We make small household appliances for shops' own labels and want to add a corded, square window cleaning robot.
Customers want clean outside panes without leaning out of the window.

1. Volume is 20,000 a year. Factory cost is at most €55 without the adapter, with tooling paid back in three years.
2. It works on vertical, framed panes from 400 mm wide and turns on the spot there. Frameless glass is not needed.
3. It wipes to within 8 mm of the frame along straight edges and climbs at 75 mm/s or more.
4. It stands at most 120 mm off the glass, to pass behind shutters, and weighs at most 2.5 kg.
5. It runs from our 24 V, 5 A adapter, which has a 5.5 x 2.5 mm twist-lock plug. A climb takes 75 W.
6. If the mains fails, it stays where it is on the glass for at least 15 minutes.
7. The wiping cloth comes off by hand for washing. Its thickness may vary by 0.5 mm either way, and the robot must still grip.
8. One hand lifts it, with at least 25 mm of height for the fingers. Our safety cord is tied to it at the same place. The cord stretches 1 mm for each 18 N and must catch a fall of one metre.
9. Damp air and drips from the cloth must not reach the electronics.
10. We have a toolroom, moulding presses for plastics and rubber, a press shop, machining, wire forming, textile cutting and sewing, and a circuit board line. Regular suppliers cover castings, extrusions, sheet metal, motors, batteries, transmission parts and fasteners.

# The design

**1. Loads on a vertical pane**

I take the mass limit of 2.5 kg, or 24.5 N, and allow 14 N for the drag of a damp cloth. The drive must then pull 38.5 N up the glass. Something must also press the robot to the pane hard enough for that pull, and go on doing so without mains.

**2. Grip and wiping are separate jobs**

Two turning cloth discs could carry and wipe at once, but the wet, dirty cloth would then have to hold the weight. I use two soft tracks for grip and a still pad for wiping. The tracks stand 192 mm apart and turn the body on the spot by running against each other. The body is 240 mm square with 8 mm corners and sweeps 333 mm, so it turns in a 400 mm pane. The pad is an H whose legs pass in front of and behind each track and wipe its path.

**3. The wiping plate floats**

With a rigid plate, a thick pad would lift the tracks off the glass. The plate therefore slides on four posts, 1.5 mm up and 2 mm down, and a silicone diaphragm closes the gap to the chassis.

- The diaphragm's arch encloses about 193 x 107 mm, or 20,500 mm². At 5 kPa that draws the chassis down with 102 N.
- Four springs push back with about 9 N, so 93 N reaches the tracks.
- Climbing at the mass limit needs a tread friction of 38.5 / 93 = 0.41.
- Tipping is safe. The weight at half the body's height gives 24.5 N x 52 mm = 1.3 N m, against 93 N x 30 mm = 2.8 N m. On the battery, 63 N x 30 mm still gives 1.9 N m.

A bead under the plate presses 0.4 mm into the pad's closed-cell foam. It encloses more than the diaphragm does, so suction draws the plate onto the pad.

**4. A fan that fits under 120 mm**

The impeller is 72 mm across. At 25,000 rpm its blade tips run at about 91 m/s, and air density times speed squared is 10 kPa. The fan must turn half of that into suction.

Laid on its side, the 96 mm scroll above a chamber roof at 22 mm, with a 3 mm shell over it, would reach 121 mm. Upright, the motor ends at 98 mm inside a round turret and the robot is 105 mm high. Two ducts lead to louvres in the top, and trays 0.5 mm below the louvre floors are meant to keep drips out.

**5. Tracks that hold when the motor stops**

A spur gearbox of the same ratio could run back under the weight, and each motor would need up to 1.8 mN m at rest. A single-start worm with a lead angle of 4.8° locks once friction exceeds about 0.08, so there is no brake.

- **Ratio:** 20 x 2 x 3 = 120. The motor's 5,760 rpm gives 48 rpm at the pulley and 88 mm/s at the belt.
- **Torque needed:** 19.3 N a track x 17.5 mm = 0.34 N m, before belt losses.
- **Torque given:** 10 mN m x 120 at an estimated 39 % = 0.47 N m. The drive is rated at 0.45 N m.
- **Thrust:** at the 0.8 N m peak the worm pushes with about 21 N. The motor's ball bearings are specified for 30 N, and a steel plate in close grooves passes the thrust to the housing.
- **Belt:** a bought T5-230 belt with steel cords, under 1.9 mm of TPU. A sprung fork at the idler keeps about 20 N in each run at rest.

The last gear stage is a ring gear inside the pulley, so it takes no room beside the belt.

The cost aim settles the layout of the sides. Both track modules are the same, turned half round. Mirrored ones would need second moulds for the inner shell, outer shell and gear cover.

**6. The handle catches the fall**

At 2.23 kg, the cord's peak is 22 + √(22² + 2 x 18 x 22 x 1000), or about 900 N. The arm runs diagonally from the turret to a corner post. An open channel would be weak, so a cover is solvent-bonded inside it and makes a box 13 mm deep. Taken as a beam between turret and post, it sees 21 N m and about 30 MPa at the cover's first screw hole. PC-ABS yields near 50 MPa, but the peak at the hole's edge isn't in that figure and must be worked out. With the cord at mid-arm, the post's 3.9 mm screw takes about 500 N and has 22 mm in its boss. At the post the cord would load it with nearly all 900 N, so the arm needs a stop against sliding, which isn't in the model yet.

**7. A chassis that carries suction**

The chassis is a 3 mm PC-ABS tray. Suction bends it toward the glass, so two 15 mm deep beams along the free edges lead the load to the corner screws. Two more run from track to track. The chamber's rim may still sag 0.8 mm, an estimate that leaves 0.7 mm of upward float there.

**8. Mains failure and wiring**

A 14.8 V, 1.1 Ah pack keeps the fan at 20,900 rpm, and the tracks stop. Pressure falls with speed squared to 3.5 kPa, which leaves 63 N on the tracks. At the mass limit the treads alone then need a friction of 24.5 / 63 = 0.39. If its control line is let go, the fan runs flat out.

Seven plugs join the socket, battery, fan, two drives, touch key and lamp to one board. A silicone tube brings chamber pressure to its sensor. Rising motor current tells the controller that it has met the frame.

**Making**

- **Shell, handle, cover, chassis, wiping plate:** PC-ABS, injection moulded, with draft along the pull and bosses for thread-forming screws.
- **Fan housing, impeller, track housings:** PBT-GF30, moulded, for stiffness beside motors and gears.
- **Pulleys and worm wheel:** acetal, moulded. The wheel's helical teeth are hobbed afterwards. The spur gear is moulded PA6.
- **Worm and pinion shaft:** turned brass and stainless steel.
- **Motor plate and idler fork:** stamped galvanised steel.
- **Diaphragm:** compression-moulded silicone.
- **Treads:** TPU, moulded over the bought belts.
- **Lens and battery clamp:** moulded PC and ABS.
- **Springs:** coiled stainless wire.
- **Pad layers, hook tape, gasket:** die cut. The pad's edges are overlocked.
- **Bought:** motors, belts, battery, bushes, pins, socket, connectors, screws.

**Assembly and service**

1. Fit lens and lamp in the chassis. Put diaphragm and springs on the wiping plate, push it home and fit its four guide screws.
2. Build each track from the belt side first, while the pinion turns freely. Then add wheel, motor, grease and gear cover.
3. Fit the impeller to its own motor and balance it there by trimming the rim. Close the bowl.
4. Screw in tracks, fan, battery and board, and plug in the leads.
5. Join handle and socket to the shell, plug in their two leads and drive eight case screws from below.
6. Add badge, hook tape and pad.

The case screws are reached through the plate's hollow feet and track notches, so the plate stays on for service. The ducts lie over the tracks, so the fan comes out first, after four screws, and then each track module after two.

**Check against the brief**

| Need | Verdict |
|---|---|
| Cost €55 | Not costed; unit cost and tooling payback over 60,000 robots must be worked out before release. Served by identical track modules, one plain pulley half used six times, and standard bushes and pins |
| Turn in 400 mm | Fits: 333 mm; grip while turning to be tested |
| Wipe within 8 mm | Met at the ends: 4.5 mm with the body against the frame. At the sides the pile ends 6 mm inside the body, so the robot must steer within 2 mm of the frame; to be tested |
| 75 mm/s | 88 mm/s at rated motor speed; grip and gear losses to be tested |
| 120 mm, 2.5 kg | Met: 105 mm, 2.23 kg |
| 24 V, 75 W climb | 3.1 A, or 74 W, by estimate; to be tested. The socket is a 5.5 x 2.5 mm twist-lock type for 5 A; its lugs must be tried with the adapter's plug |
| Hold for 15 minutes | 1.1 Ah / 2.7 A = 24 minutes nominal, about 22 usable; time, grip and the worm's lock to be tested |
| Pad ±0.5 mm | 0.7 mm up at the sagging rim, 2 mm down; sag to be tested. The pad peels off its hook tape by hand; its hold after washing is to be tested too |
| Fingers 25 mm | Met: 30 mm above the step |
| Fall of one metre | Open: the arm still lacks its stop for the cord. With that added, the fall is to be tested, with the bonded cover and every screw in the path |
| Damp and drips | Missed for damp air: the fan motor's cooling air enters through twelve 3 mm holes beside the board. Before release they must be closed without muting the buzzer, and the motor must draw its air through a sealed duct from the robot's outer face, clear of the louvres. The gaps above each tray and round each duct's mouth need foam seals. The model still has the open holes and lacks this duct and the seals. Damp air, drips and the temperatures of all three motors, the board and the battery are then to be tested |

Weak spots still open:

- The feet take the pad's corners, so about 26 mm stays unwiped, measured diagonally from a frame corner. The buyer must say whether that will do.
- The pad's own load, about 22 N, depends on how air leaks through its pile. It must be measured wet and dry, and the plate springs matched to it.
- There is no stop button. A short touch pauses the tracks, and only a long one stops the fan. Whether this is safe enough must be settled with the test house.

design.py (build123d, millimetres) builds the pieces and their assembly, and ends with product, the parts list, where each made piece names the folder of its shop programs. Its other words: bodies: what moves as one, the first standing still; joins: how the copies of a body hold; joints: a tree, each at 0 in the pose drawn; lifted: off the floor for this move; stops: copies that meet at the end of a range; couples: gears, screws, belts and cables; rolls: how it runs on the floor; springs: their two ends; cables: drawn only; order: each copy with the way it comes from, and how far; show: about six seconds of the product at work; along: threaded on before the wire is fixed; bends: pressed aside as the other moves; in_place: wound, tied or threaded where it sits; yearly: how many are made in a year; spec: the ratings, loads, sizes and flows of such a product; drives: what moves each axis. Part 1 of 3:

FILE: design.py
"""Square tracked window cleaning robot, 24 V 75 W. x is the travel, y runs across the tracks, z points away from the glass."""
import functools
import math

from build123d import *


# Body
SIDE, HEIGHT, CORNER_R = 240, 105, 8
WALL, THIN_WALL, RIB = 3, 2, 1.6
DRAFT, FINE_DRAFT, SHUT_OFF = 1, 0.6, 3
FOOT_Z, PLATE_Z, CHASSIS_Z, SEAM_Z, DECK_Z, STEP_Z = 3, 7, 13.5, 19.5, 47.5, 62
FLOOR_Z = CHASSIS_Z + WALL
EDGE_CHAMFER = 5
TONGUE_W, TONGUE_H, JOINT_PLAY = 1.3, 1.8, 0.2  # between shell and chassis

# Shell
STEP_R, STEP_DRAFT = 105, 3
CONE_R, FLANK_ANGLE = 64, 30
BLEND_R, BLEND_ANGLE, FLARE_ANGLE, FLANK_FILLET = 14, 51, 8, 15
DOME_R, DOME_Z = 480, 88
NOSE_Z, NOSE_ANGLE = 55, 43
WELL_Y, WELL_Z, WELL_W, WELL_LEAN = 78, 60, 40, 4
VENT_Y, VENT_Z = 90, 69
FINS, FIN_PITCH, FIN_ROOT = 6, 5.6, 2.2
FIN_BACK_Z, FIN_KNEE, FIN_FOOT_Y = 78.5, (90, 76.5), 105
SOCKET_AT, SOCKET_D, SOCKET_FLANGE, SOCKET_CONE, SOCKET_BORE = (95, 86), 14, 1.5, (7.6, 1.5), 5.8
SOCKET_THREAD, SOCKET_FLATS, SOCKET_LENGTH, SOCKET_TAG, SOCKET_TAGS = 12, 11, 14, 4, 5  # panel socket
SOCKET_LUGS = (7, 1.4, 1.5)  # over the plug's two bayonet lugs, their width and height

# Handle; u runs from the middle along the arm
HANDLE_ANGLE, HANDLE_DRAFT, HANDLE_CHAMFER = 135, 1, 2
TURRET_R, TURRET_GAP = 42, 0.6
TURRET_Z, TURRET_HOLE = 83, 57
ARM_Z, ARM_ROOT_U, ARM_ROOT_W, ARM_TAPER = 92, 34, 48.5, 4.5
POST_U, POST_FILLET, WINDOW_LEAN = 136, 5, 2
BADGE_D, BADGE_T = 50, 1
KEY_U = 51
CAP_SCREW_R, TOWER_U, TOWER_Z, TOWER_D = 34, 148, 79, 13
COVER_SCREWS_U, COVER_SEAT_Z = (88, 122), 95.5
COVER_LIP_U, COVER_LIP_H, GLUE_GAP = 44, 5, 0.1  # the cover's glued lips
KEY_LEAD_AT, KEY_LEAD_D = (32, -7), 2  # where the key's lead passes the turret's floor
KEY_BOARD, KEY_BOARD_U, KEY_PEGS, KEY_PEG_D = (36, 24, 1), 59, [(15, -1), (15, -9)], 2

# Thread-forming screws of 2.9, 2.2 and 3.9
PILOT, CLEAR, BOSS, HEAD_ROOM = 2.35, 3.4, 6.2, 6.6
GRIP = 3  # the depth at which a drafted pilot hole has its size
SMALL_PILOT, SMALL_CLEAR, SMALL_BOSS, SMALL_HEAD_ROOM = 1.75, 2.6, 4.8, 5
BIG_PILOT, BIG_CLEAR, BIG_BOSS, BIG_HEAD_ROOM = 3.2, 4.3, 8, 8.4
SCREW_L, LONG_SCREW_L, WASHER_SCREW_L, WASHER_HEAD_D = 9.5, 25, 13, 9

# Case screws: four beside the tracks, four through the feet
SIDE_SCREW, CORNER_SCREW = (42, 112), (112, 112)
CASE_HEAD_Z, CASE_JOINT_Z, PEDESTAL_W = 17, 32, 9.6
SPRUE_D, CHASSIS_GATE = 4, (-30, 0)
AIR_HOLES_AT, AIR_HOLES, AIR_HOLE_D, AIR_HOLE_PITCH = (72, -74), (4, 3), 3, 5  # cooling air in, the buzzer's sound out

# Wiping plate and pad
PLATE_SIDE, PLATE_TOP = 239.4, 12
NOTCH_W, NOTCH_Y = 109, 83.5
FOOT_LEG, FOOT_WALL, FOOT_ROUND = 25, 1.8, 3
HOLE_D, HOLE_GRID, HOLE_FIELD = 2.5, 5, (13, 8)
GRID_RIB_AT, GRID_RIB_H, GRID_RIB_W = 35, 2.5, 1.6
PAD_SIZE, PAD_CORNER, PAD_NOTCH, PAD_WINDOW = (238, 235), 28, (101, 82), (130, 86)
PAD_ROUND, HEM_W, TAPE_T = 6, 3.5, 1
PILE_T, PAD_FOAM_T, LOOP_T = 3, 1.5, 1.5
PAD_FOAM_Z = PILE_T + PAD_FOAM_T
PAD_T = PAD_FOAM_Z + LOOP_T
BEAD, BEAD_R, BEAD_W, BEAD_SQUEEZE, BEAD_ROOM, PAD_RIB_PITCH = (196, 122), 14, 1.2, 0.4, 2, 14  # the seal on the pad's foam
FLOAT_UP, FLOAT_DOWN = CHASSIS_Z - PLATE_TOP, 2
GUIDE_AT, GUIDE_D, GUIDE_PLAY, GUIDE_Z = (106, 76), 6, 0.6, 25
SPRING_D, SPRING_WIRE, SPRING_COILS, SPRING_FREE = 8.4, 0.55, 6, 20
SPRING_FITTED = GUIDE_Z - WALL - (PLATE_Z + WALL)

# Suction chamber and its collar
CHAMBER, CHAMBER_R, CHAMBER_Z = (204, 118), 20, 19
ROOF_Z = CHAMBER_Z + WALL
COLLAR_T, COLLAR_SQUEEZE, COLLAR_GROOVE, GROOVE_WALL = 1.8, 0.3, 2.5, 1.2  # its two bands and their grooves
ROLL_AT, ROLL_R, ROLL_T, ROLL_Z = 5.5, 3, 0.5, 14.3  # the thin arch between them
INNER_BAND_AT = ROLL_AT + ROLL_R - ROLL_T
ROOF_RIBS = [(89, 0), (86, 34), (86, -34), (44, 46), (44, -46), (0, 46)]  # the outer ends of the ribs under its roof
TRUNK_D, TRUNK_HOLE, TRUNK_Z = 45, 32.4, 41.7
BARB_AT, BARB_D, BARB_BORE, BARB_H = (53, -11), 3.4, 1.4, 6
BEAM_T, BEAM_ROOT_R, EDGE_BEAM_X, EDGE_BEAM_Z, CROSS_BEAM_Z, CROSS_BEAM_KNEE = 1.8, 0.8, 113.6, 31.5, 27.5, 70  # deep ribs that bear the suction
LENS_Y, LENS_SIZE, LENS_FLANGE = 112, (30, 6.5), 1.1

# Fan
BOWL_Z, FAN_JOINT_Z = 44.5, 60
SCROLL_R, SCROLL_OFFSET, DUCT_W, DUCT_END = 46, 7, 35, 77
RAMP_Y, RAMP_Z = (51, 61), 55
HOOD_Y, HOOD_Z = (40, 54), VENT_Z - 0.5 - THIN_WALL
TRAY_W, TRAY_L, TRAY_T, TRAY_END = 45, 19, 1.5, VENT_Y + 3
FAN_SCREWS, FAN_MOUNTS = [(50, 23), (27, -39)], [(42, 46), (50, -20)]
GROMMET_D, GROMMET_NECK, GROMMET_FLANGE, GROMMET_SQUEEZE, SLEEVE_D = 10, 7, 2, 0.3, 5
IMPELLER_D, EYE_D, BLADES, BLADE_H, BLADE_T, BLADE_SWEEP = 72, 24, 9, 6, 1.2, 70
IMPELLER_Z, DISC_T, EYE_RING_H, EYE_GAP = 49.2, 1.4, 3.5, 0.6
BLADE_GROOVE, GROOVE_MOUTH, WELD_SHEAR = 0.6, 0.2, 0.3  # the mouths locate the blades; below them the grooves are narrower than the tips
BALANCE_LAND, HUB_GRIP = (2.5, 1), 0.04
HUB_D, HUB_Z, FAN_SHAFT, FAN_FLAT, FAN_SHOULDER = 8, 0.5, 4, 1.55, 6
FAN_MOTOR_D, FAN_MOTOR_L, FAN_PILOT_D, FAN_SCREW_R, FAN_VENT_D = 48, 36, 16, 15, 6
GASKET_D, GASKET_T = 43, 4

# Track module; its own z points inboard from the middle of the belt, its y away from the glass
TRACK_Y, BELT_W, TRACK_R, WHEELBASE = 96, 15, 20, 60
BELT_PITCH, PULLEY_TEETH, BELT_TOOTH, BELT_BACK = 5, 22, (2.65, 1.8, 1.2), 1  # T5
PULLEY_GROOVE, PULLEY_FLANGE, PULLEY_WEB, PULLEY_HUB = (3.3, 2.2, 1.5), (18.5, 0.8), 1.8, 5.8
PULLEY_PEGS, PULLEY_PEG_R, PULLEY_PEG_D, PEG_GRIP = 2, 10, 2.5, 0.08  # the halves' teeth line up either way round
PITCH_R = BELT_PITCH * PULLEY_TEETH / math.tau
PULLEY_R = PITCH_R - 0.42
SLOT_SIZE, SLOT_Y = (102, 21.2), 94.8
# A sprung fork carries the idler and holds the belt at 20 N a run
FORK_T, FORK_W, FORK_Z, FORK_REACH, FORK_TRAVEL, FORK_PLAY = 1, 6.4, 9, 20.5, 0.6, 0.15
TENSION_D, TENSION_WIRE, TENSION_COILS, TENSION_FREE, TENSION_FITTED, CHANNEL_WALL = 6.8, 1.1, 10, 24, 18, 1.4
# Gearing, 20 x 2 x 3 = 120 to 1
MODULE, PRESSURE_ANGLE, BACKLASH = 0.7, 20, 0.08
RING_TEETH, PINION_TEETH, PINION_SHIFT, RING_TIP_R = 36, 12, 0.3, 12.2
SPUR_TEETH, SMALL_TEETH, SMALL_SHIFT, WHEEL_TEETH = 30, 15, 0.2, 20
WORM_R, WORM_L, WORM_BORE, LEAD = 4.2, 15.5, 3.2, math.pi * MODULE
LEAD_ANGLE = math.degrees(math.atan(MODULE / (2 * WORM_R)))
WORM_HUB, WORM_RELIEF, SET_SCREW, MOTOR_FLAT = 4.2, 2, 3, 1.2
WHEEL_ANGLE = 189
PIN_D, PIN_L, PIN_PRESS, PIN_SLIP, PIN_RUN, PIN_BOSS = 3, 20, 2.97, 3.05, 3.12, 7.2
SPUR_GRIP, MAIN_GRIP, TAIL_GRIP = 0.06, 0.06, 0.04  # pins, bushes and the spur gear are shut in at both ends as well
MAIN_BUSH, TAIL_BUSH = (5, 9, 4), (3, 6, 4)  # ISO 2795
SHAFT_PLAY, SHAFT_FLAT, END_PLAY, HUB_PLAY = 0.04, 1.6, 0.3, 0.15
MID_Z, OUTER_Z, WORM_Z, COVER_Z = 9.5, -9.5, 26, 31.5
PINION_W, TOOTH_LEAD_IN, GEAR_BOSS_Z, GEAR_W, SPUR_W = 6.5, 0.6, 13.4, 7, 5.5
SPUR_LOW, SPUR_HUB = 0.6, (8.6, 9)
AXLE_Z, AXLE_SEAT_Z, WHEEL_PIN_Z = -11, 5, 10.8
HOOD_R, SKIRT_R, OUTER_T, BASE_Y = 21.4, 15.5, 1.5, 15.6
MODULE_SEAT, MODULE_SEAT_Y = (107.6, 44.8), 84.7
TRACK_SCREWS, GEAR_SCREWS = [(0, 30), (-22, 46), (22, 46)], [(-3.1, 19.4), (46.9, 23), (37.5, 46.7)]
EAR_X, EAR_Z, EAR_REACH = 58, 24, 5
GEARBOX_X, GEARBOX_KNEE, GEARBOX_FLOOR, GEAR_EAR_D = (0, 43.8), 36, 1.35, 6.9
MOTOR_X, MOTOR_D, MOTOR_L, MOTOR_BOSS, MOTOR_HOLES, MOTOR_SHAFT, ENCODER_L = 1.5, 27.7, 47, 10, 16, 3.175, 8  # 395 size
CRADLES_X, CRADLE_T, CRADLE_DEPTH = (-42, -12), 2.4, 7
STRAP_X, STRAP_W, STRAP_SCREW, STRAP_GAP = -27, 8.4, 18.2, 0.5  # its feet stand clear of their bosses, so that it clamps
GUSSET_ANGLE = 45  # where the feet's gussets meet the strap's arch
MOTOR_PLATE_T, MOTOR_PLATE_H, MOTOR_ROOM, PLATE_GROOVE, PLATE_PLAY = 1, 30.8, 14.3, 1.3, 0.1

# Battery and main board
BATTERY, BATTERY_X, FOAM_T, FOAM_SET = (32, 70, 27), -76, 3, 0.9
BATTERY_Z = ROOF_Z + FOAM_T - FOAM_SET
POCKET_Z, CLAMP_W, CLAMP_Y, CLAMP_Z = 30, 14, 46, 32
BOARD, BOARD_X, BOARD_Z, BOARD_HOLES = (54, 136, 1.6), 85, 29, (22.5, 49.5)
BOARD_TOP = BOARD_Z + BOARD[2]
BOARD_CORNER, BOARD_HOLE_D, KEY_HOLE_D = 2, 3.2, 2.2
# JST headers: poles, pitch, length beyond the outer pins, width, height
HEADERS = {"VH2": (2, 3.96, 1.95, 8.5, 9), "VH3": (3, 3.96, 1.95, 8.5, 9), "XH2": (2, 2.5, 2.45, 5.75, 7),
           "XH4": (4, 2.5, 2.45, 5.75, 7), "PH3": (3, 2, 1.95, 4.5, 6), "PH6": (6, 2, 1.95, 4.5, 6)}
PLUG_PROUD, PLUG_GRIP, PIN_ROW, VH_HOLE = 2.5, 0.02, -0.55, 1.7  # the pins stand off a header's middle
# Their places on the board, with the rows of pins along y
PORTS = {"supply": ("VH2", -9, 45), "left": ("PH6", -21, 35), "lamp": ("XH2", -21, 21), "fan": ("XH4", -21, 7),
         "key": ("PH3", -21, -7), "battery": ("VH3", -21, -19.5), "right": ("PH6", -21, -35)}
SENSOR_AT, SENSOR_BODY, SENSOR_PORT = (-8, BARB_AT[1]), (7, 7, 3.5), (3, 6)
CLIPS, CLIP_GAP, CLIP_Z = [(-10, -34, 0), (-8, 51, 0), (22, 51, 0)], 3.4, 30


def tan(angle):
    return math.tan(math.radians(angle))


def cos(angle):
    return math.cos(math.radians(angle))


def polar(r, angle, centre=(0, 0)):
    return centre[0] + r * cos(angle), centre[1] + r * cos(angle - 90)


def four(x, y):
    return [(x, y), (-x, y), (-x, -y), (x, -y)]


def opposed(points):
    return [(s * x, s * y) for s in (1, -1) for x, y in points]


HANDLE_GATE = (POST_U + 6, ARM_ROOT_W / 2 - (POST_U + 6 - ARM_ROOT_U) * tan(ARM_TAPER) - 1.9)  # under the post's wall
CASE_SCREWS = four(*SIDE_SCREW) + four(*CORNER_SCREW)
CAP_SCREWS = [polar(CAP_SCREW_R, HANDLE_ANGLE + a) for a in (60, 180, 300)]
SHELL_GATE, SHELL_GATE_Z = polar(CAP_SCREW_R, HANDLE_ANGLE + 120), DOME_Z - 1.5  # under the handle's cap
BOARD_SCREWS = [(BOARD_X + x, y) for x, y in four(*BOARD_HOLES)]
CLAMP_SCREWS = [(BATTERY_X, s * CLAMP_Y) for s in (1, -1)]
PULLEY_AT, IDLER_AT = (WHEELBASE / 2, TRACK_R), (-WHEELBASE / 2, TRACK_R)
FORK_X = IDLER_AT[0] + FORK_REACH  # the face that the spring presses on
PINION_AT = polar(MODULE * (RING_TEETH - PINION_TEETH) / 2, 90, PULLEY_AT)
WHEEL_AT = polar(MODULE * (SPUR_TEETH + SMALL_TEETH) / 2, WHEEL_ANGLE, PINION_AT)
WORM_AT = polar(MODULE * WHEEL_TEETH / 2 + WORM_R, 90, WHEEL_AT)
GEAR_DOWELS = [(GEARBOX_X[1] - 22, WORM_AT[1] + MOTOR_ROOM + PLATE_GROOVE)]
STRAP_SCREWS = [(STRAP_X, WORM_AT[1] + s * STRAP_SCREW) for s in (-1, 1)]
SMALL_Z = GEAR_BOSS_Z + 2 * END_PLAY
SPUR_Z = MID_Z + MAIN_BUSH[2] + END_PLAY
TAIL_Z = SMALL_Z + 2 * GEAR_W
WHEEL_ENDS = (SMALL_Z - HUB_PLAY, TAIL_Z + HUB_PLAY)  # its thrust faces
SPUR_TOP = TAIL_Z - END_PLAY - SPUR_Z  # its hub reaches up to the tail bush
PINION_Z = MID_Z - JOINT_PLAY
SHAFT_STEPS = [z - PINION_Z for z in (SPUR_Z, TAIL_Z - JOINT_PLAY, COVER_Z)]  # start of the flat, shoulder, end
WORM_X = MOTOR_X + 3
HUB_TOP = BLADE_H + DISC_T + BALANCE_LAND[1]
IMPELLER_TOP = IMPELLER_Z + HUB_TOP
FAN_MOTOR_Z = FAN_JOINT_Z + THIN_WALL
FAN_THREAD_Z, FAN_THREAD_L = IMPELLER_Z + HUB_Z + 0.4 - FAN_MOTOR_Z, 6  # the M3 end of its shaft


# Features that many pieces share

def drafted(sketch, root, tip, angle=DRAFT):
    """The sketch, lying at height root, drawn out to height tip; it narrows by the draft on the way."""
    way = math.copysign(1, tip - root)
    solids = []
    for face in sketch.faces():
        solid = Solid.extrude(Pos(0, 0, root) * face, (0, 0, tip - root))
        sides = [f for f in solid.faces() if f.bounding_box().size.Z > abs(tip - root) / 2]
        solids.append(solid.draft(sides, Plane((0, 0, root), z_dir=(0, 0, way)), angle) if angle else solid)
    return solids[0] if len(solids) == 1 else Compound(solids)


def peg(d, root, tip, angle=FINE_DRAFT, at=(0, 0)):
    """A round boss or core pin, d across at its tip and wider toward its root."""
    plane = Plane((*at, root), z_dir=(0, 0, math.copysign(1, tip - root)))
    length = abs(tip - root)
    return Solid.make_cone(d / 2 + length * tan(angle), d / 2, length, plane) if angle else Solid.make_cylinder(d / 2, length, plane)


def pilot(mouth, floor, d=PILOT, grip=GRIP):
    """The hole for a thread-forming screw, with its lead-in."""
    way = math.copysign(1, floor - mouth)
    tip = d - 2 * (abs(floor - mouth) - grip) * tan(FINE_DRAFT)
    return peg(tip, mouth, floor).fuse(peg(d, mouth, mouth + way * 0.4, 45))


def outline(points):
    return Face(Wire.make_polygon([(*p, 0) for p in points]))


def across(points, width, plane=Plane.YZ):
    """A profile on an upright plane, drawn out to both sides."""
    return Solid.extrude(plane.offset(-width / 2) * outline(points), plane.z_dir * width)


def rounded(length, width, radius, inset=0, at=(0, 0)):
    with BuildSketch() as plan:
        with Locations(at):
            RectangleRounded(length - 2 * inset, width - 2 * inset, radius - inset)
    return plan.sketch


def rib(a, b, root, tip, t=RIB):
    """An upright rib from a to b."""
    run = Vector(*b) - Vector(*a)
    side = Vector(-run.Y, run.X).normalized() * t / 2
    corners = [Vector(*a) - side, Vector(*b) - side, Vector(*b) + side, Vector(*a) + side]
    return drafted(outline([(p.X, p.Y) for p in corners]), root, tip, FINE_DRAFT)


def both_ends(shape):
    return [shape, shape.rotate(Axis.Z, 180)]


def level_edges(builder, z):
    return [e for e in builder.edges() if abs(e.bounding_box().min.Z - z) < 1e-4 and abs(e.bounding_box().max.Z - z) < 1e-4]


# Top shell

def flank_points(inset):
    """Where the ridge's flank leaves the cone, where its blend ends, and a point far out on it."""
    centre = polar(CONE_R + BLEND_R, BLEND_ANGLE)
    straight = polar(BLEND_R + inset, 180 - FLARE_ANGLE, centre)
    far = polar((SIDE / 2 + 10 - straight[1]) / cos(FLARE_ANGLE), 90 - FLARE_ANGLE, straight)
    return polar(CONE_R - inset, BLEND_ANGLE), straight, far


def ridge_plan(inset):
    cone, straight, far = flank_points(inset)
    with BuildSketch() as plan:
        with BuildLine():
            for s in (1, -1):
                ThreePointArc((s * cone[0], -cone[1]), (s * (CONE_R - inset), 0), (s * cone[0], cone[1]))
                Line((far[0], s * far[1]), (-far[0], s * far[1]))
                for t in (1, -1):
                    RadiusArc((s * cone[0], t * cone[1]), (s * straight[0], t * straight[1]), s * t * (BLEND_R + inset))
                    Line((s * straight[0], t * straight[1]), (s * far[0], t * far[1]))
        make_face()
    return plan.sketch


def flank_blend(w):
    """The fillet between the deck and one flank of the ridge."""
    deck, r = DECK_Z - w, FLANK_FILLET + w
    start = flank_points(w / cos(FLANK_ANGLE) + (deck - STEP_Z) * tan(FLANK_ANGLE))[1]
    plane = Plane((*start, deck), x_dir=(*polar(1, -FLARE_ANGLE), 0), z_dir=(*polar(-1, 90 - FLARE_ANGLE), 0))
    leg = r * tan((90 - FLANK_ANGLE) / 2)
    high = polar(leg, 90 + FLANK_ANGLE)
    with BuildPart() as blend:
        with BuildSketch(plane.offset(-10)):
            with BuildLine():
                RadiusArc((leg, 0), high, r)
                Polyline(high, (high[0] - 2, -1), (leg, -1), (leg, 0))
            make_face()
        extrude(amount=-60)
    return blend.part


def skirt(w, top):
    return drafted(rounded(SIDE, SIDE, CORNER_R, w), SEAM_Z, top)


@functools.cache
def shell_body(w):
    """The shell as a solid, w inside its skin."""
    deck, low, top = DECK_Z - w, DECK_Z - w - 0.5, DOME_Z + 2
    edge = EDGE_CHAMFER - w * (2 - math.sqrt(2))
    blend = flank_blend(w)
    nose = SIDE / 2 - (NOSE_Z - SEAM_Z) * tan(DRAFT), NOSE_Z - w / cos(NOSE_ANGLE)
    with BuildPart() as step:
        add(peg(2 * (STEP_R - w - 0.5), low, STEP_Z - w, STEP_DRAFT))
        chamfer(level_edges(step, STEP_Z - w), edge)
    with BuildPart() as body:
        with Locations((0, 0, deck)):
            Box(SIDE + 10, SIDE + 10, deck - SEAM_Z, align=(Align.CENTER, Align.CENTER, Align.MAX))
        add(drafted(ridge_plan(w / cos(FLANK_ANGLE) + (low - STEP_Z) * tan(FLANK_ANGLE)), low, top, FLANK_ANGLE))
        add(both_ends(blend) + both_ends(blend.mirror(Plane.YZ)))
        add(skirt(w, top + 1), mode=Mode.INTERSECT)
        rim = [e for e in body.edges() if deck - 0.01 < e.center().Z < top - 0.01
               and all(max(abs(p.X), abs(p.Y)) > SIDE / 2 - CORNER_R + 2 for p in (e @ 0, e @ 1))]
        chamfer(rim, edge)
        add(both_ends(across([polar(-60, -NOSE_ANGLE, nose), polar(10, -NOSE_ANGLE, nose), (SIDE / 2 + 10, HEIGHT)], SIDE / 2)), mode=Mode.SUBTRACT)
        with BuildSketch(Plane.XZ):
            with BuildLine():
                dome = CenterArc((0, DOME_Z - DOME_R), DOME_R - w, 74, 14)
                Polyline(dome @ 1, ((dome @ 1).X, HEIGHT), ((dome @ 0).X, HEIGHT), dome @ 0)
            make_face()
        revolve(axis=Axis.Z, mode=Mode.SUBTRACT)
        add(step.part)
    return body.part


def well(w, floor=None, front=SIDE / 2 + 5):
    """The louvre's recess, grown by w."""
    floor = WELL_Z - w if floor is None else floor
    def plan(z):
        half, back = WELL_W / 2 + w + (z - WELL_Z) * tan(WELL_LEAN / 2), WELL_Y - w - (z - WELL_Z) * tan(WELL_LEAN)
        return Wire.make_polygon([(-half, back, z), (half, back, z), (half, front, z), (-half, front, z)])
    return Solid.make_loft([plan(floor), plan(HEIGHT)], ruled=True)


def vent():
    """The opening in the floor of the recess."""
    return well(0, WELL_Z - WALL, VENT_Y)


def louvre_fins():
    low = WELL_Z - WALL
    back = [(WELL_Y - (z - WELL_Z) * tan(WELL_LEAN), z) for z in (low, VENT_Z, FIN_BACK_Z)]
    with BuildPart() as fin:
        add(across([*back[:2], (back[1][0] - 1, VENT_Z + 1), (back[2][0] - 1, FIN_BACK_Z), FIN_KNEE, (FIN_FOOT_Y, WELL_Z), (FIN_FOOT_Y, low)], 2 * FIN_ROOT))
        add(drafted(outline(four(FIN_ROOT / 2, SIDE / 2)), low, DOME_Z, DRAFT), mode=Mode.INTERSECT)
    return [Pos((k - (FINS - 1) / 2) * FIN_PITCH, 0) * fin.part for k in range(FINS)]


def turret_seat(w):
    return peg(2 * (TURRET_R + TURRET_GAP + w), HEIGHT, TURRET_Z - w, DRAFT)


def handle_tower(d, tip):
    return peg(d, DECK_Z - WALL, tip, at=polar(TOWER_U, HANDLE_ANGLE))


@functools.cache
def make_top_shell():
    back = [(WELL_Y - (z - WELL_Z) * tan(WELL_LEAN), z) for z in (STEP_Z - 10, VENT_Z)]
    with BuildPart() as well_wall:
        add(well(WALL))
        add(across([*back, (WELL_Y - 10, VENT_Z), (WELL_Y - 10, STEP_Z - 10)], 2 * WELL_W), mode=Mode.SUBTRACT)
    with BuildPart() as room:
        add(shell_body(WALL))
        add([*both_ends(well_wall.part), turret_seat(WALL)], mode=Mode.SUBTRACT)
        # Bosses for the case screws, tied to the skirt, and ribs under the deck
        with Locations(*CASE_SCREWS):
            add(peg(BOSS, STEP_Z, CASE_JOINT_Z), mode=Mode.SUBTRACT)
        for x, y in CASE_SCREWS:
            add(rib((x, y), (x, math.copysign(SIDE / 2, y)), STEP_Z, CASE_JOINT_Z + 2, 1.8), mode=Mode.SUBTRACT)
        for x, y in four(SIDE / 2, SOCKET_AT[1] / 3):
            add(rib((x, y), (x - math.copysign(5, x), y), DECK_Z, SEAM_Z + 6, 1.8), mode=Mode.SUBTRACT)
        add(peg(SOCKET_D + 2 * WALL, DECK_Z, DECK_Z - SOCKET_FLANGE - WALL, at=SOCKET_AT), mode=Mode.SUBTRACT)
    with BuildPart() as plinth:
        add(drafted(handle_plan(0, 5), DECK_Z - EDGE_CHAMFER - 1, DECK_Z, 0).rotate(Axis.Z, HANDLE_ANGLE))
        add(skirt(0, HEIGHT), mode=Mode.INTERSECT)
        add(drafted(outline([(POST_U, -30), (SIDE, -30), (SIDE, 30), (POST_U, 30)]), SEAM_Z, HEIGHT, 0).rotate(Axis.Z, HANDLE_ANGLE), mode=Mode.INTERSECT)
    with BuildPart() as shell:
        add(shell_body(0))
        add(plinth.part)
        add([*both_ends(well(0)), turret_seat(0)], mode=Mode.SUBTRACT)
        add(room.part, mode=Mode.SUBTRACT)
        add(both_ends(vent()), mode=Mode.SUBTRACT)
        add([copy for fin in louvre_fins() for copy in both_ends(fin)])
        # Rebate for the chassis' tongue
        add(drafted(rounded(SIDE, SIDE, CORNER_R, WALL - TONGUE_W - JOINT_PLAY), SEAM_Z, SEAM_Z + TONGUE_H + JOINT_PLAY), mode=Mode.SUBTRACT)
        # Hollow tower that carries the handle's post
        add(handle_tower(TOWER_D, TOWER_Z))
        add([handle_tower(BIG_HEAD_ROOM, TOWER_Z - WALL), peg(BIG_CLEAR, TOWER_Z - WALL, TOWER_Z, 0, polar(TOWER_U, HANDLE_ANGLE))], mode=Mode.SUBTRACT)
        add(peg(3, DECK_Z, DECK_Z - 0.6, 5, HANDLE_GATE).rotate(Axis.Z, HANDLE_ANGLE), mode=Mode.SUBTRACT)  # room for the handle's gate
        add(peg(TURRET_HOLE, TURRET_Z - WALL, TURRET_Z, 0), mode=Mode.SUBTRACT)
        with Locations(*CAP_SCREWS):
            add(peg(CLEAR, TURRET_Z - WALL, TURRET_Z, 0), mode=Mode.SUBTRACT)
        # Keyhole that holds the key's lead clear of the fan motor, and the stub of the sprue
        with BuildSketch(Plane.XY.offset(TURRET_Z).rotated((0, 0, HANDLE_ANGLE))):
            with Locations(KEY_LEAD_AT):
                Circle(KEY_LEAD_D / 2 + 0.3)
                Rectangle(CAP_SCREW_R / 2, KEY_LEAD_D - 0.3, align=(Align.MAX, Align.CENTER))
        extrude(amount=-WALL, mode=Mode.SUBTRACT)
        add(peg(SPRUE_D, TURRET_Z, SHELL_GATE_Z, 3, SHELL_GATE))
        with Locations(*four(*SIDE_SCREW)):
            add(pilot(CASE_JOINT_Z, NOSE_Z + 1), mode=Mode.SUBTRACT)
        with Locations(*four(*CORNER_SCREW)):
            add(pilot(CASE_JOINT_Z, DECK_Z - WALL - 0.5), mode=Mode.SUBTRACT)
        with Locations(SOCKET_AT):
            add(peg(SOCKET_D + 0.3, DECK_Z, DECK_Z - SOCKET_FLANGE, 0), mode=Mode.SUBTRACT)
            add(drafted(flatted(SOCKET_THREAD + 0.3, SOCKET_FLATS / 2 + 0.15, 2), DECK_Z, DECK_Z - SOCKET_FLANGE - WALL, 0), mode=Mode.SUBTRACT)
    return shell.part


def flatted(d, flat, flats=1):
    """A round of diameter d with a flat toward +x, or one on each side."""
    with BuildSketch() as plan:
        Circle(d / 2)
        with PolarLocations(flat + d / 2, flats):
            Rectangle(d, d, mode=Mode.SUBTRACT)
    return plan.sketch


# Handle; its own x runs along the arm

def handle_plan(w, beyond=0):
    """Turret, arm and post at the height of the deck, w inside their skin."""
    half = lambda u: ARM_ROOT_W / 2 - (u - ARM_ROOT_U) * tan(ARM_TAPER) - w
    with BuildSketch() as plan:
        Polygon((0, -half(0)), (SIDE, -half(SIDE)), (SIDE, half(SIDE)), (0, half(0)), align=None)
        Circle(TURRET_R + (TURRET_Z - DECK_Z) * tan(HANDLE_DRAFT) - w)
        add(rounded(SIDE, SIDE, CORNER_R, w - beyond + (DECK_Z - SEAM_Z) * tan(DRAFT)), rotation=45, mode=Mode.INTERSECT)
    return plan.sketch


def hand_room(grow=0, root=ARM_ROOT_U, root_z=TURRET_Z):
    """All that lies under the turret and the arm: the room for the hand."""
    post, top = POST_U + grow, ARM_Z + grow
    with BuildPart() as room:
        with BuildSketch(Plane.XZ) as side:
            Polygon((-SIDE, 0), (post, 0), (post, DECK_Z), (post - (top - DECK_Z) * tan(WINDOW_LEAN), top), (root, top),
                    (root - (top - root_z) * tan(SHUT_OFF), root_z), (-SIDE, root_z), align=None)
            fillet(side.vertices().group_by(Axis.Y)[-1].sort_by(Axis.X)[-1], POST_FILLET + grow)
        extrude(amount=SIDE / 2, both=True)
    return room.part


@functools.cache
def make_handle():
    ceiling = HEIGHT - WALL
    with BuildPart() as handle:
        add(drafted(handle_plan(0), DECK_Z, HEIGHT, HANDLE_DRAFT))
        chamfer(level_edges(handle, HEIGHT), HANDLE_CHAMFER)
        add(drafted(handle_plan(WALL), DECK_Z, ceiling, HANDLE_DRAFT), mode=Mode.SUBTRACT)
        add(hand_room(), mode=Mode.SUBTRACT)
        add(peg(BADGE_D + 0.4, HEIGHT, HEIGHT - BADGE_T, 0), mode=Mode.SUBTRACT)
        # Screw bosses, their ribs and the pegs of the key board
        for angle in (60, 180, 300):
            add(peg(BOSS, ceiling, TURRET_Z, at=polar(CAP_SCREW_R, angle)))
            add(rib(polar(CAP_SCREW_R, angle), polar(TURRET_R - 1.5, angle), ceiling, TURRET_Z + 2, 1.6))
        with PolarLocations(CAP_SCREW_R, 3, 60):
            add(pilot(TURRET_Z, ceiling - 0.5), mode=Mode.SUBTRACT)
        with Locations((TOWER_U, 0)):
            add(peg(BIG_BOSS, ceiling, TOWER_Z))
            add(pilot(TOWER_Z, ceiling, BIG_PILOT, LONG_SCREW_L / 2), mode=Mode.SUBTRACT)
        add(rib((TOWER_U + BIG_BOSS / 2 - 1, 0), (TOWER_U + 16, 0), ceiling, TOWER_Z + 2))
        add(rib((COVER_SCREWS_U[0], 0), (COVER_SCREWS_U[1], 0), ceiling, ceiling - 4))
        with Locations(*[(u, 0) for u in COVER_SCREWS_U]):
            add(peg(SMALL_BOSS, ceiling, COVER_SEAT_Z))
            add(pilot(COVER_SEAT_Z, ceiling, SMALL_PILOT), mode=Mode.SUBTRACT)
        with Locations(*[(KEY_BOARD_U + u, -v) for u, v in KEY_PEGS]):
            add(peg(KEY_PEG_D, ceiling, ceiling - 2))
    return handle.part


def turret_segment(w):
    return peg(2 * (TURRET_R - 0.4 - w), ARM_Z + THIN_WALL, TURRET_Z, WINDOW_LEAN)


@functools.cache
def make_handle_cover():
    """Closes the arm from below, with the inner face of the post and the turret's wall under the arm. Glued in, it makes the arm a box."""
    inside, floor = drafted(handle_plan(WALL + GLUE_GAP), DECK_Z, HEIGHT, HANDLE_DRAFT), ARM_Z + THIN_WALL
    with BuildPart() as lips:
        add(inside)
        add(drafted(handle_plan(WALL + GLUE_GAP + 1.5 + (HEIGHT - DECK_Z) * tan(HANDLE_DRAFT)), HEIGHT, ARM_Z, FINE_DRAFT), mode=Mode.SUBTRACT)
        add(across([(COVER_LIP_U, ARM_Z), (COVER_LIP_U + 1, floor + COVER_LIP_H), (POST_U - 3, floor + COVER_LIP_H), (POST_U - 2, ARM_Z)], SIDE, Plane.XZ), mode=Mode.INTERSECT)
    with BuildPart() as segment:
        add(turret_segment(0))
        add(hand_room(root=ARM_ROOT_U + JOINT_PLAY, root_z=TURRET_Z - 1), mode=Mode.INTERSECT)
    with BuildPart() as cover:
        add(inside)
        add(hand_room(THIN_WALL), mode=Mode.INTERSECT)
        add(lips.part)
        add(hand_room(root=0), mode=Mode.SUBTRACT)
        add(segment.part)
        add(turret_segment(THIN_WALL), mode=Mode.SUBTRACT)
        with Locations(*[(u, 0) for u in COVER_SCREWS_U]):
            add(peg(SMALL_HEAD_ROOM + 3, ARM_Z, COVER_SEAT_Z))
            add([peg(SMALL_HEAD_ROOM, ARM_Z, ARM_Z + THIN_WALL), peg(SMALL_CLEAR, ARM_Z, COVER_SEAT_Z, 0)], mode=Mode.SUBTRACT)
    return cover.part


def make_badge():
    with BuildPart() as badge:
        with BuildSketch():
            Circle(BADGE_D / 2)
        extrude(amount=BADGE_T)
    return badge.part


# Chassis

def chamber_plan(inset):
    return rounded(*CHAMBER, CHAMBER_R, inset)


def chamber_ring(inset, width):
    return chamber_plan(inset) - chamber_plan(inset + width)


def lens_plan(grow):
    return rounded(*LENS_SIZE, 2.5, -grow)


def cross_beam():
    """From one track's boss to the other's; its ends dip under the tracks' ears."""
    side = [(TRACK_Y, FLOOR_Z), (TRACK_Y, EAR_Z - 0.5), (TRACK_Y - MID_Z - THIN_WALL, EAR_Z - 0.5), (CROSS_BEAM_KNEE, CROSS_BEAM_Z)]
    with BuildPart() as beam:
        add(rib((EAR_X, -TRACK_Y), (EAR_X, TRACK_Y), FLOOR_Z, CROSS_BEAM_Z + 0.5, BEAM_T))
        add(across(side + [(-y, z) for y, z in reversed(side)], SIDE), mode=Mode.INTERSECT)
    return beam.part


@functools.cache
def make_chassis():
    half = SIDE / 2 - WALL / 2
    with BuildPart() as chassis:
        add(drafted(rounded(SIDE, SIDE, CORNER_R), SEAM_Z, CHASSIS_Z))
        add(drafted(rounded(SIDE, SIDE, CORNER_R, WALL - TONGUE_W), SEAM_Z, SEAM_Z + TONGUE_H))
        add(drafted(rounded(SIDE, SIDE, CORNER_R, WALL), SEAM_Z + TONGUE_H, FLOOR_Z), mode=Mode.SUBTRACT)
        # Seats for the track modules
        add(both_ends(drafted(rounded(*MODULE_SEAT, 1, at=(0, MODULE_SEAT_Y)), FLOOR_Z, BASE_Y - 0.1, 0)), mode=Mode.SUBTRACT)
        # Suction chamber and the trunk up to the fan
        add(drafted(chamber_plan(-WALL), FLOOR_Z, ROOF_Z))
        add(peg(TRUNK_D, ROOF_Z, TRUNK_Z, DRAFT))
        # Beams that take the suction to the corner screws and to the tracks, tied to the towers and bosses beside them
        add(both_ends(rib((EDGE_BEAM_X, -CORNER_SCREW[1]), (EDGE_BEAM_X, CORNER_SCREW[1]), FLOOR_Z, EDGE_BEAM_Z, BEAM_T)))
        add(both_ends(cross_beam()))
        roots = ShapeList(level_edges(chassis, FLOOR_Z) + level_edges(chassis, ROOF_Z)).filter_by(Axis.Y)
        fillet([e for e in roots for x in (EDGE_BEAM_X, EAR_X) if abs(abs(e.center().X) - x) < BEAM_T], BEAM_ROOT_R)
        for x, y in four(*GUIDE_AT):
            add(rib((x, y), (math.copysign(EDGE_BEAM_X, x), y), FLOOR_Z, GUIDE_Z - 0.5, GUIDE_D + 2))
        for x, y in BOARD_SCREWS:
            if x < BOARD_X:
                add(rib((x, y), (EAR_X, y), FLOOR_Z, CROSS_BEAM_Z - 0.5, BOSS - 2))
        # Ribs
        for x, y in four(half, CHAMBER[1] / 3) + four(half, CHAMBER[1] / 8):
            add(rib((x, y), (math.copysign(CHAMBER[0] / 2 + 1, x), y), FLOOR_Z, SEAM_Z - 0.5))
        for x, y in four(CHAMBER[0] / 2 - CHAMBER_R + 2, half):
            add(rib((x, y), (x, math.copysign(CHAMBER[1] / 2 + 1, y)), FLOOR_Z, SEAM_Z - 0.5))
        # Battery pocket
        for x, y in four(BATTERY[0] / 2 + 1.3, BATTERY[1] / 2 - 10):
            add(rib((BATTERY_X + x, y - 6), (BATTERY_X + x, y + 6), FLOOR_Z, POCKET_Z, 1.8))
        for s in (1, -1):
            add(rib((BATTERY_X - 6, s * (BATTERY[1] / 2 + 1.3)), (BATTERY_X + 6, s * (BATTERY[1] / 2 + 1.3)), CHAMBER_Z, ROOF_Z + 5, 1.8))
        # Clips for the leads
        for x, y, angle in CLIPS:
            for s in (1, -1):
                middle = polar(s * (CLIP_GAP + RIB) / 2, angle + 90, (x, y))
                add(rib(polar(-3, angle, middle), polar(3, angle, middle), CHAMBER_Z, CLIP_Z))
        # Bosses for fan, board, battery clamp and track modules
        bosses = [(opposed(FAN_MOUNTS), BOWL_Z - GROMMET_FLANGE, ROOF_Z + 0.5),
                  *[([(x, y)], BOARD_Z, ROOF_Z - 1.5 if x < CHAMBER[0] / 2 else FLOOR_Z - 0.3) for x, y in BOARD_SCREWS],
                  (CLAMP_SCREWS, CLAMP_Z, ROOF_Z), (four(EAR_X, TRACK_Y), EAR_Z, FLOOR_Z - 0.3)]
        for places, top, floor in bosses:
            with Locations(*places):
                add(peg(BOSS, FLOOR_Z, top))
        with Locations(*four(*GUIDE_AT)):
            add(peg(SPRING_D + 1.4 + 2 * THIN_WALL, FLOOR_Z, GUIDE_Z, DRAFT))
        add([drafted(chamber_plan(0), CHASSIS_Z, CHAMBER_Z), peg(TRUNK_D - 2 * WALL, CHAMBER_Z, TRUNK_Z - WALL, DRAFT),
             peg(TRUNK_HOLE, TRUNK_Z - WALL, TRUNK_Z, 0)], mode=Mode.SUBTRACT)
        add(drafted(chamber_ring(COLLAR_T - COLLAR_SQUEEZE, GROOVE_WALL), CHAMBER_Z, CHAMBER_Z - COLLAR_GROOVE))
        for x, y in opposed(ROOF_RIBS):
            add(rib(polar(TRUNK_D / 2 - 1, math.degrees(math.atan2(y, x))), (x, y), CHAMBER_Z, CHASSIS_Z + 0.5))
        add(peg(SPRUE_D, CHAMBER_Z, CHASSIS_Z, 3, CHASSIS_GATE))  # stub of the sprue
        for places, top, floor in bosses:
            with Locations(*places):
                add(pilot(top, floor), mode=Mode.SUBTRACT)
        # Spring towers and the pressure tap
        with Locations(*four(*GUIDE_AT)):
            add([peg(SPRING_D + 1.4, CHASSIS_Z, GUIDE_Z - WALL, DRAFT), peg(GUIDE_D + GUIDE_PLAY, GUIDE_Z - WALL, GUIDE_Z, 0)], mode=Mode.SUBTRACT)
        with Locations(BARB_AT):
            add(peg(BARB_D, ROOF_Z, ROOF_Z + BARB_H, 2))
            add(peg(BARB_BORE, CHAMBER_Z, ROOF_Z + BARB_H), mode=Mode.SUBTRACT)
        # Counterbored pedestals for the case screws
        for x, y in CASE_SCREWS:
            to_wall = [(x, math.copysign(half, y))] + [(math.copysign(half, x), y)] * (abs(x) == CORNER_SCREW[0])
            add([peg(PEDESTAL_W, FLOOR_Z, SEAM_Z - 0.5, at=(x, y)), peg(BOSS + 0.4, FLOOR_Z, CASE_JOINT_Z, at=(x, y))])
            if len(to_wall) > 1:
                add(peg(2 * CORNER_R - WALL - 1, FLOOR_Z, SEAM_Z - 0.5, at=(x, y)))
            else:
                add(rib((x, y), to_wall[0], FLOOR_Z, SEAM_Z - 0.5, PEDESTAL_W - 2))
        with Locations(*CASE_SCREWS):
            add([peg(HEAD_ROOM, CHASSIS_Z, CASE_HEAD_Z, DRAFT), peg(CLEAR, CASE_HEAD_Z, CASE_JOINT_Z)], mode=Mode.SUBTRACT)
        add(both_ends(drafted(rounded(*SLOT_SIZE, 1, at=(0, SLOT_Y)), CHASSIS_Z, FLOOR_Z, 0)), mode=Mode.SUBTRACT)
        with Locations((0, LENS_Y)):
            add(drafted(lens_plan(0), CHASSIS_Z, FLOOR_Z, 0), mode=Mode.SUBTRACT)
        with Locations(AIR_HOLES_AT), GridLocations(AIR_HOLE_PITCH, AIR_HOLE_PITCH, *AIR_HOLES):
            add(peg(AIR_HOLE_D, CHASSIS_Z, FLOOR_Z, 0), mode=Mode.SUBTRACT)
    return chassis.part


def make_status_lens():
    with BuildPart() as lens:
        add(drafted(lens_plan(-0.15), WALL, 0))
        add(drafted(lens_plan(LENS_FLANGE), WALL, WALL + 1.2))
        add(drafted(lens_plan(-1.5), WALL + 1.2, 1.4), mode=Mode.SUBTRACT)
        add(peg(5.4, 1, WALL + 4))  # socket for a 3 mm lamp
        add(peg(3.1, WALL + 4, 1.4, 0), mode=Mode.SUBTRACT)
    return lens.part


def make_collar_seal():
    """A diaphragm: one band sits in the chassis' groove, the other in the wiping plate's, and the arch rolls as the plate floats."""
    corner = (Align.MIN, Align.MIN)
    with BuildPart() as collar:
        with BuildSketch(Plane((0, -CHAMBER[1] / 2, 0), x_dir=(0, 1, 0), z_dir=(1, 0, 0))):
            with Locations((ROLL_AT, ROLL_Z)):
                Circle(ROLL_R)
                Circle(ROLL_R - ROLL_T, mode=Mode.SUBTRACT)
                Rectangle(2 * ROLL_R, ROLL_R, align=(Align.CENTER, Align.MAX), mode=Mode.SUBTRACT)
            with Locations((0, CHASSIS_Z)):
                Rectangle(COLLAR_T, CHAMBER_Z - CHASSIS_Z, align=corner)
                Rectangle(ROLL_AT - ROLL_R + ROLL_T, ROLL_Z - CHASSIS_Z, align=corner)
            with Locations((INNER_BAND_AT, PLATE_Z + WALL)):
                Rectangle(COLLAR_T, ROLL_Z - PLATE_Z - WALL, align=corner)
        half, bend = CHAMBER[1] / 2, CHAMBER[0] / 2
        sweep(path=Wire.make_polygon([(0, -half), (bend, -half), (bend, half), (-bend, half), (-bend, -half)]).fillet_2d(
            CHAMBER_R, [Vertex(x, y, 0) for x, y in four(bend, half)]))
    return collar.part


# Wiping plate and pad

def plate_plan(inset):
    with BuildSketch() as plan:
        add(rounded(PLATE_SIDE, PLATE_SIDE, CORNER_R, inset))
        with Locations((0, SIDE / 2), (0, -SIDE / 2)):
            RectangleRounded(NOTCH_W + 2 * inset, SIDE - 2 * NOTCH_Y + 2 * inset, 3 + inset, mode=Mode.SUBTRACT)
    return plan.sketch


def foot_plan(inset):
    with BuildSketch() as plan:
        add(rounded(PLATE_SIDE, PLATE_SIDE, CORNER_R, inset))
        with Locations(polar((PLATE_SIDE - FOOT_LEG) / math.sqrt(2) + inset + SIDE / 2, 45)):
            Rectangle(SIDE, SIDE, rotation=45, mode=Mode.INTERSECT)
        fillet(plan.vertices().sort_by_distance((0, 0, 0))[:2], FOOT_ROUND - inset)
    return plan.sketch


def bead_plan(grow):
    return rounded(*BEAD, BEAD_R, -grow)


def all_corners(shape):
    return [shape.rotate(Axis.Z, a) for a in (0, 90, 180, 270)]

@functools.cache
def make_wiping_plate():
    top = PLATE_Z + WALL
    nx, ny = HOLE_FIELD
    holes = [(i * HOLE_GRID, j * HOLE_GRID) for i in range(-nx, nx + 1) for j in range(-ny, ny + 1) if (i + j) % 2 == 0]
    with BuildSketch() as grid:
        for angle in (45, -45):
            with Locations((GRID_RIB_AT, 0), (-GRID_RIB_AT, 0)):
                Rectangle(SIDE, GRID_RIB_W, rotation=angle)
        Rectangle(PAD_WINDOW[0] - 1, PAD_WINDOW[1] - 1, mode=Mode.INTERSECT)
    with BuildSketch() as pad_ribs:  # they back the foam between window and bead
        with GridLocations(PAD_RIB_PITCH, 0, round(BEAD[0] / PAD_RIB_PITCH) - 1, 1):
            Rectangle(BEAD_W, SIDE)
        Rectangle(SIDE, PAD_WINDOW[1] + 2 * (HEM_W + 1), mode=Mode.SUBTRACT)
        with GridLocations(0, PAD_RIB_PITCH, 1, round(PAD_WINDOW[1] / PAD_RIB_PITCH)):
            Rectangle(SIDE, BEAD_W)
        add(pad_window(HEM_W + 1), mode=Mode.SUBTRACT)
        add(bead_plan(BEAD_W / 2), mode=Mode.INTERSECT)
    with BuildPart() as plate:
        add(drafted(plate_plan(0), PLATE_TOP, PLATE_Z))
        add(drafted(plate_plan(FOOT_WALL), PLATE_TOP, top), mode=Mode.SUBTRACT)
        add(all_corners(drafted(foot_plan(0), PLATE_TOP, FOOT_Z)))
        add(all_corners(drafted(foot_plan(FOOT_WALL), PLATE_TOP, FOOT_Z)), mode=Mode.SUBTRACT)
        add(drafted(grid.sketch, PLATE_Z, PLATE_Z - GRID_RIB_H, 0))
        # The bead seals on the pad's airtight foam. It encloses more than the collar, so suction draws the plate onto the pad
        add(drafted(bead_plan(BEAD_W) - bead_plan(0), PLATE_Z, PAD_FOAM_Z - BEAD_SQUEEZE, 0))
        add(drafted(pad_ribs.sketch, PLATE_Z, PAD_FOAM_Z, 0))
        # Groove for the collar's inner band; the outer ring pushes its outer band home in the chassis
        for inset in (INNER_BAND_AT + COLLAR_SQUEEZE / 2 - GROOVE_WALL, INNER_BAND_AT + COLLAR_T - COLLAR_SQUEEZE / 2, COLLAR_T - GROOVE_WALL):
            add(drafted(chamber_ring(inset, GROOVE_WALL), top, PLATE_TOP))
        # Ribs and guide posts
        for x, y in four(PLATE_SIDE / 2 - 1, CHAMBER[1] / 3):
            add(rib((x, y), (math.copysign(CHAMBER[0] / 2 - 1, x), y), top, PLATE_TOP - 0.5))
        for x, y in four(CHAMBER[0] / 2 - CHAMBER_R - 4, PLATE_SIDE / 2 - 1):
            add(rib((x, y), (x, math.copysign(CHAMBER[1] / 2 - 1, y)), top, PLATE_TOP - 0.5))
        with Locations(*four(*GUIDE_AT)):
            add(peg(GUIDE_D, top, GUIDE_Z + FLOAT_DOWN))
            add(pilot(GUIDE_Z + FLOAT_DOWN, top), mode=Mode.SUBTRACT)
        with BuildSketch(Plane.XY.offset(PLATE_Z)):
            with Locations(*holes):
                Circle(HOLE_D / 2)
        extrude(amount=WALL, mode=Mode.SUBTRACT)
    return plate.part


def pad_plan(inset):
    """The H of the pad, without its window."""
    x, y, cut = PAD_SIZE[0] / 2 - inset, PAD_SIZE[1] / 2 - inset, PAD_CORNER - inset * (2 - math.sqrt(2))
    notch_x, notch_y = PAD_NOTCH[0] / 2 + inset, PAD_NOTCH[1] - inset
    quarter = [(x, y - cut), (x - cut, y), (notch_x, y), (notch_x, notch_y)]
    with BuildSketch() as plan:
        Polygon(*opposed(quarter + [(-a, b) for a, b in reversed(quarter)]), align=None)
        fillet([v for v in plan.vertices() if abs(abs(v.Y) - notch_y) > 0.01], PAD_ROUND - inset)
        fillet([v for v in plan.vertices() if abs(abs(v.Y) - notch_y) < 0.01 and abs(v.X) < x / 2], PAD_ROUND / 2 + inset)
    return plan.sketch


def pad_window(grow):
    return rounded(*PAD_WINDOW, PAD_ROUND / 2, -grow)


def pad_layer(thickness, window):
    with BuildPart() as pad:
        with BuildSketch():
            add(pad_plan(HEM_W))
            add(window, mode=Mode.SUBTRACT)
        extrude(amount=thickness)
    return pad.part


def make_pad_cloth():
    return pad_layer(PILE_T, pad_window(HEM_W))


def make_pad_foam():  # closed cells
    return pad_layer(PAD_FOAM_T, pad_window(HEM_W))


def make_pad_backing():  # its loops let air through, so it ends outside the bead
    return pad_layer(LOOP_T, bead_plan(BEAD_W + BEAD_ROOM))


def hem(outside, inside, top):
    with BuildPart() as edge:
        with BuildSketch(Plane.XY.offset(0.5)):
            add(outside)
            add(inside, mode=Mode.SUBTRACT)
        extrude(amount=top - 0.5)
        fillet(level_edges(edge, 0.5) + level_edges(edge, top), 1.5)
    return edge.part


def make_outer_hem():
    return hem(pad_plan(0), pad_plan(HEM_W), PAD_T)


def make_window_hem():
    return hem(pad_window(HEM_W), pad_window(0), PAD_T)


def make_hook_tape():
    with BuildPart() as tape:
        with BuildSketch():
            RectangleRounded(PLATE_SIDE - 4, PLATE_SIDE - 4, CORNER_R)
            with Locations((0, SIDE / 2), (0, -SIDE / 2)):
                RectangleRounded(NOTCH_W + 2, SIDE - 2 * NOTCH_Y + 2, 4, mode=Mode.SUBTRACT)
            with PolarLocations((PLATE_SIDE - FOOT_LEG) / math.sqrt(2) - 0.5 + FOOT_LEG, 4, 45):
                Rectangle(2 * FOOT_LEG, 2 * FOOT_LEG, mode=Mode.SUBTRACT)
            add(bead_plan(BEAD_W + 1), mode=Mode.SUBTRACT)
        extrude(amount=TAPE_T)
    return tape.part


def coil(outside, wire, fitted):
    with BuildPart() as spring:
        with BuildSketch():
            Circle(outside / 2)
            Circle(outside / 2 - wire, mode=Mode.SUBTRACT)
        extrude(amount=fitted)
    return spring.part


def make_plate_spring():
    return coil(SPRING_D, SPRING_WIRE, SPRING_FITTED)


# Fan

def scroll_plan(grow, end=DUCT_END):
    """Two half scrolls, each opening into one duct."""
    with BuildSketch() as half:
        with Locations((0, SCROLL_OFFSET)):
            Circle(SCROLL_R + grow)
        Rectangle(SIDE, SIDE, align=(Align.MIN, Align.CENTER), mode=Mode.INTERSECT)
    with BuildSketch() as plan:
        Rectangle(DUCT_W + 2 * grow, 2 * end)
        add(both_ends(half.sketch))
    return plan.sketch


def ramps(lift):
    """All that lies above the bowl's underside, raised by lift."""
    back = lift * 0.4
    side = [(RAMP_Y[0] - back, BOWL_Z + lift), (RAMP_Y[1] - back, RAMP_Z + lift), (SIDE / 2, RAMP_Z + lift), (SIDE / 2, HEIGHT)]
    return across(side + [(-y, z) for y, z in reversed(side)], SIDE)


def scroll_wall_at(point):
    """The place in the scroll's wall that is nearest to a boss."""
    centre = Vector(0, math.copysign(SCROLL_OFFSET, point[0]))
    on_wall = centre + (Vector(*point) - centre).normalized() * (SCROLL_R + THIN_WALL / 2)
    return on_wall.X, on_wall.Y


def ear_plan(point, root, width):
    run = Vector(*root) - Vector(*point)
    with BuildSketch() as plan:
        with Locations(point):
            Circle(width / 2)
            Rectangle(run.length, width, rotation=math.degrees(math.atan2(run.Y, run.X)), align=(Align.MIN, Align.CENTER))
    return plan.sketch


@functools.cache
def make_fan_bowl():
    floor, inlet = BOWL_Z + THIN_WALL, EYE_D + 2 * BLADE_T + 2 * EYE_GAP
    with BuildPart() as room:
        add(drafted(scroll_plan(0, DUCT_END + 2), FAN_JOINT_Z, floor, FINE_DRAFT))
        add(ramps(THIN_WALL), mode=Mode.INTERSECT)
    with BuildPart() as bowl:
        add(drafted(scroll_plan(THIN_WALL), BOWL_Z, FAN_JOINT_Z, FINE_DRAFT))
        add(ramps(0), mode=Mode.INTERSECT)
        for point in opposed(FAN_SCREWS):
            add(drafted(ear_plan(point, scroll_wall_at(point), BOSS + 1.5), BOWL_Z, floor, 0))
            add([peg(BOSS, floor, FAN_JOINT_Z, at=point), rib(point, scroll_wall_at(point), floor, FAN_JOINT_Z - 2, 1.8)])
        for point in opposed(FAN_MOUNTS):
            root = scroll_wall_at(point)
            add(drafted(ear_plan(point, root, GROMMET_NECK + 5.6), BOWL_Z, floor, 0))
            away = [2 * p - r for p, r in zip(point, root)]
            add([peg(GROMMET_NECK, BOWL_Z, floor, 0, point), drafted(ear_plan(point, away, GROMMET_NECK - 0.8), BOWL_Z, floor, 0)], mode=Mode.SUBTRACT)
        add(room.part, mode=Mode.SUBTRACT)
        # Each duct ends inside the shell's opening; its tray closes the louvre's floor, so that damp air and drips stay outside
        add(both_ends(drafted(rounded(TRAY_W, TRAY_L, 1, at=(0, TRAY_END - TRAY_L / 2)), RAMP_Z, RAMP_Z + TRAY_T, 0)))
        add(peg(TRUNK_HOLE - 1, BOWL_Z, TRUNK_Z - THIN_WALL, DRAFT))
        add(peg(inlet, floor, TRUNK_Z - THIN_WALL), mode=Mode.SUBTRACT)
        with Locations(*opposed(FAN_SCREWS)):
            add(pilot(FAN_JOINT_Z, floor), mode=Mode.SUBTRACT)
    return bowl.part


def outlet_hood(w, end):
    with BuildPart() as duct:
        start, knee, top = HOOD_Y[0] - 0.4 * w, HOOD_Y[1] - 0.4 * w, HOOD_Z + w
        mouth = [(end - (top - FAN_MOTOR_Z) * tan(SHUT_OFF), top), (end, FAN_MOTOR_Z), (end, FAN_JOINT_Z - 1)]
        add(across([(start, FAN_JOINT_Z + w), (knee, top), *mouth, (start, FAN_JOINT_Z - 1)], SIDE))
        add(drafted(outline(four(DUCT_W / 2 + 0.9 * w, SIDE / 2)), FAN_JOINT_Z, HEIGHT, DRAFT), mode=Mode.INTERSECT)
    return duct.part


@functools.cache
def make_fan_lid():
    with BuildSketch() as lip:
        add(scroll_plan(-JOINT_PLAY))
        add(scroll_plan(-JOINT_PLAY - 1.2), mode=Mode.SUBTRACT)
        Rectangle(DUCT_W + 4, SIDE, mode=Mode.SUBTRACT)
    with BuildPart() as lid:
        with BuildSketch(Plane.XY.offset(FAN_JOINT_Z)):
            add(scroll_plan(THIN_WALL))
            add([ear_plan(point, scroll_wall_at(point), BOSS + 1.5) for point in opposed(FAN_SCREWS)])
        extrude(amount=THIN_WALL)
        add(both_ends(outlet_hood(THIN_WALL, DUCT_END)))
        add(both_ends(outlet_hood(0, DUCT_END + 2)), mode=Mode.SUBTRACT)
        add(drafted(lip.sketch, FAN_JOINT_Z, FAN_JOINT_Z - 1.5, 0))
        # Ribs from the motor's seat to the screws
        for point in opposed(FAN_SCREWS):
            angle = math.degrees(math.atan2(point[1], point[0]))
            add(rib(polar(FAN_MOTOR_D / 2 + 1, angle), polar(math.hypot(*point) - 4.5, angle), FAN_MOTOR_Z, FAN_MOTOR_Z + 4))
        with BuildSketch(Plane.XY.offset(FAN_JOINT_Z)):
            Circle(FAN_PILOT_D / 2 + 0.1)
            with PolarLocations(FAN_SCREW_R, 3):
                Circle(CLEAR / 2)
            with PolarLocations(FAN_SCREW_R, 3, 60):  # the impeller's back draws cooling air through the motor
                Circle(FAN_VENT_D / 2)
            with Locations(*opposed(FAN_SCREWS)):
                Circle(CLEAR / 2)
        extrude(amount=THIN_WALL, mode=Mode.SUBTRACT)
    return lid.part


def blade_plan(t):
    """Blades that lean back from the turning direction."""
    inner, outer = EYE_D / 2 + 2.2, IMPELLER_D / 2 - 1.7
    spine = Edge.make_three_point_arc(*[(*polar(r, -BLADE_SWEEP * f), 0) for r, f in ((inner, 0), ((inner + outer) / 2, 0.55), (outer, 1))])
    with BuildSketch() as plan:
        with PolarLocations(0, BLADES):
            SlotArc(spine, t)
    return plan.sketch


def balance_land(root, way):
    """A ring on the rim, which the balancing machine trims."""
    width, high = BALANCE_LAND
    return drafted(Face(Wire.make_circle(IMPELLER_D / 2), [Wire.make_circle(IMPELLER_D / 2 - width)]), root, root + way * high, 0)


@functools.cache
def make_impeller():
    with BuildPart() as impeller:
        add(peg(IMPELLER_D, BLADE_H, BLADE_H + DISC_T, 0))
        add([balance_land(BLADE_H + DISC_T, 1), peg(HUB_D + 3, BLADE_H + DISC_T, HUB_TOP, 0)])
        add(peg(HUB_D, BLADE_H, HUB_Z, 3))
        fillet([e for e in level_edges(impeller, BLADE_H) if e.radius < EYE_D / 2], 2)
        add(drafted(blade_plan(BLADE_T), BLADE_H, -BLADE_GROOVE, FINE_DRAFT))
        add(drafted(flatted(FAN_SHAFT - HUB_GRIP, FAN_FLAT + 0.02), HUB_TOP, HUB_Z, 0), mode=Mode.SUBTRACT)
        add(lead_in(FAN_SHAFT - HUB_GRIP, HUB_TOP, -1), mode=Mode.SUBTRACT)
    return impeller.part


@functools.cache
def make_impeller_shroud():
    with BuildPart() as shroud:
        add([peg(IMPELLER_D, 0, -DISC_T, 0), peg(EYE_D + 2 * BLADE_T, -DISC_T, -DISC_T - EYE_RING_H), balance_land(-DISC_T, -0.5)])
        add(peg(EYE_D, 0, -DISC_T - EYE_RING_H), mode=Mode.SUBTRACT)
        fillet([e for e in level_edges(shroud, 0) if e.radius < EYE_D], 1)
        add(drafted(blade_plan(BLADE_T - 2 * BLADE_H * tan(FINE_DRAFT) - WELD_SHEAR), 0, -BLADE_GROOVE, 0), mode=Mode.SUBTRACT)
        add(drafted(blade_plan(BLADE_T), 0, -GROOVE_MOUTH, 0), mode=Mode.SUBTRACT)
    return shroud.part


def make_inlet_gasket():
    with BuildPart() as gasket:
        with BuildSketch():
            Circle(GASKET_D / 2)
            Circle(TRUNK_HOLE / 2, mode=Mode.SUBTRACT)
        extrude(amount=GASKET_T)
    return gasket.part
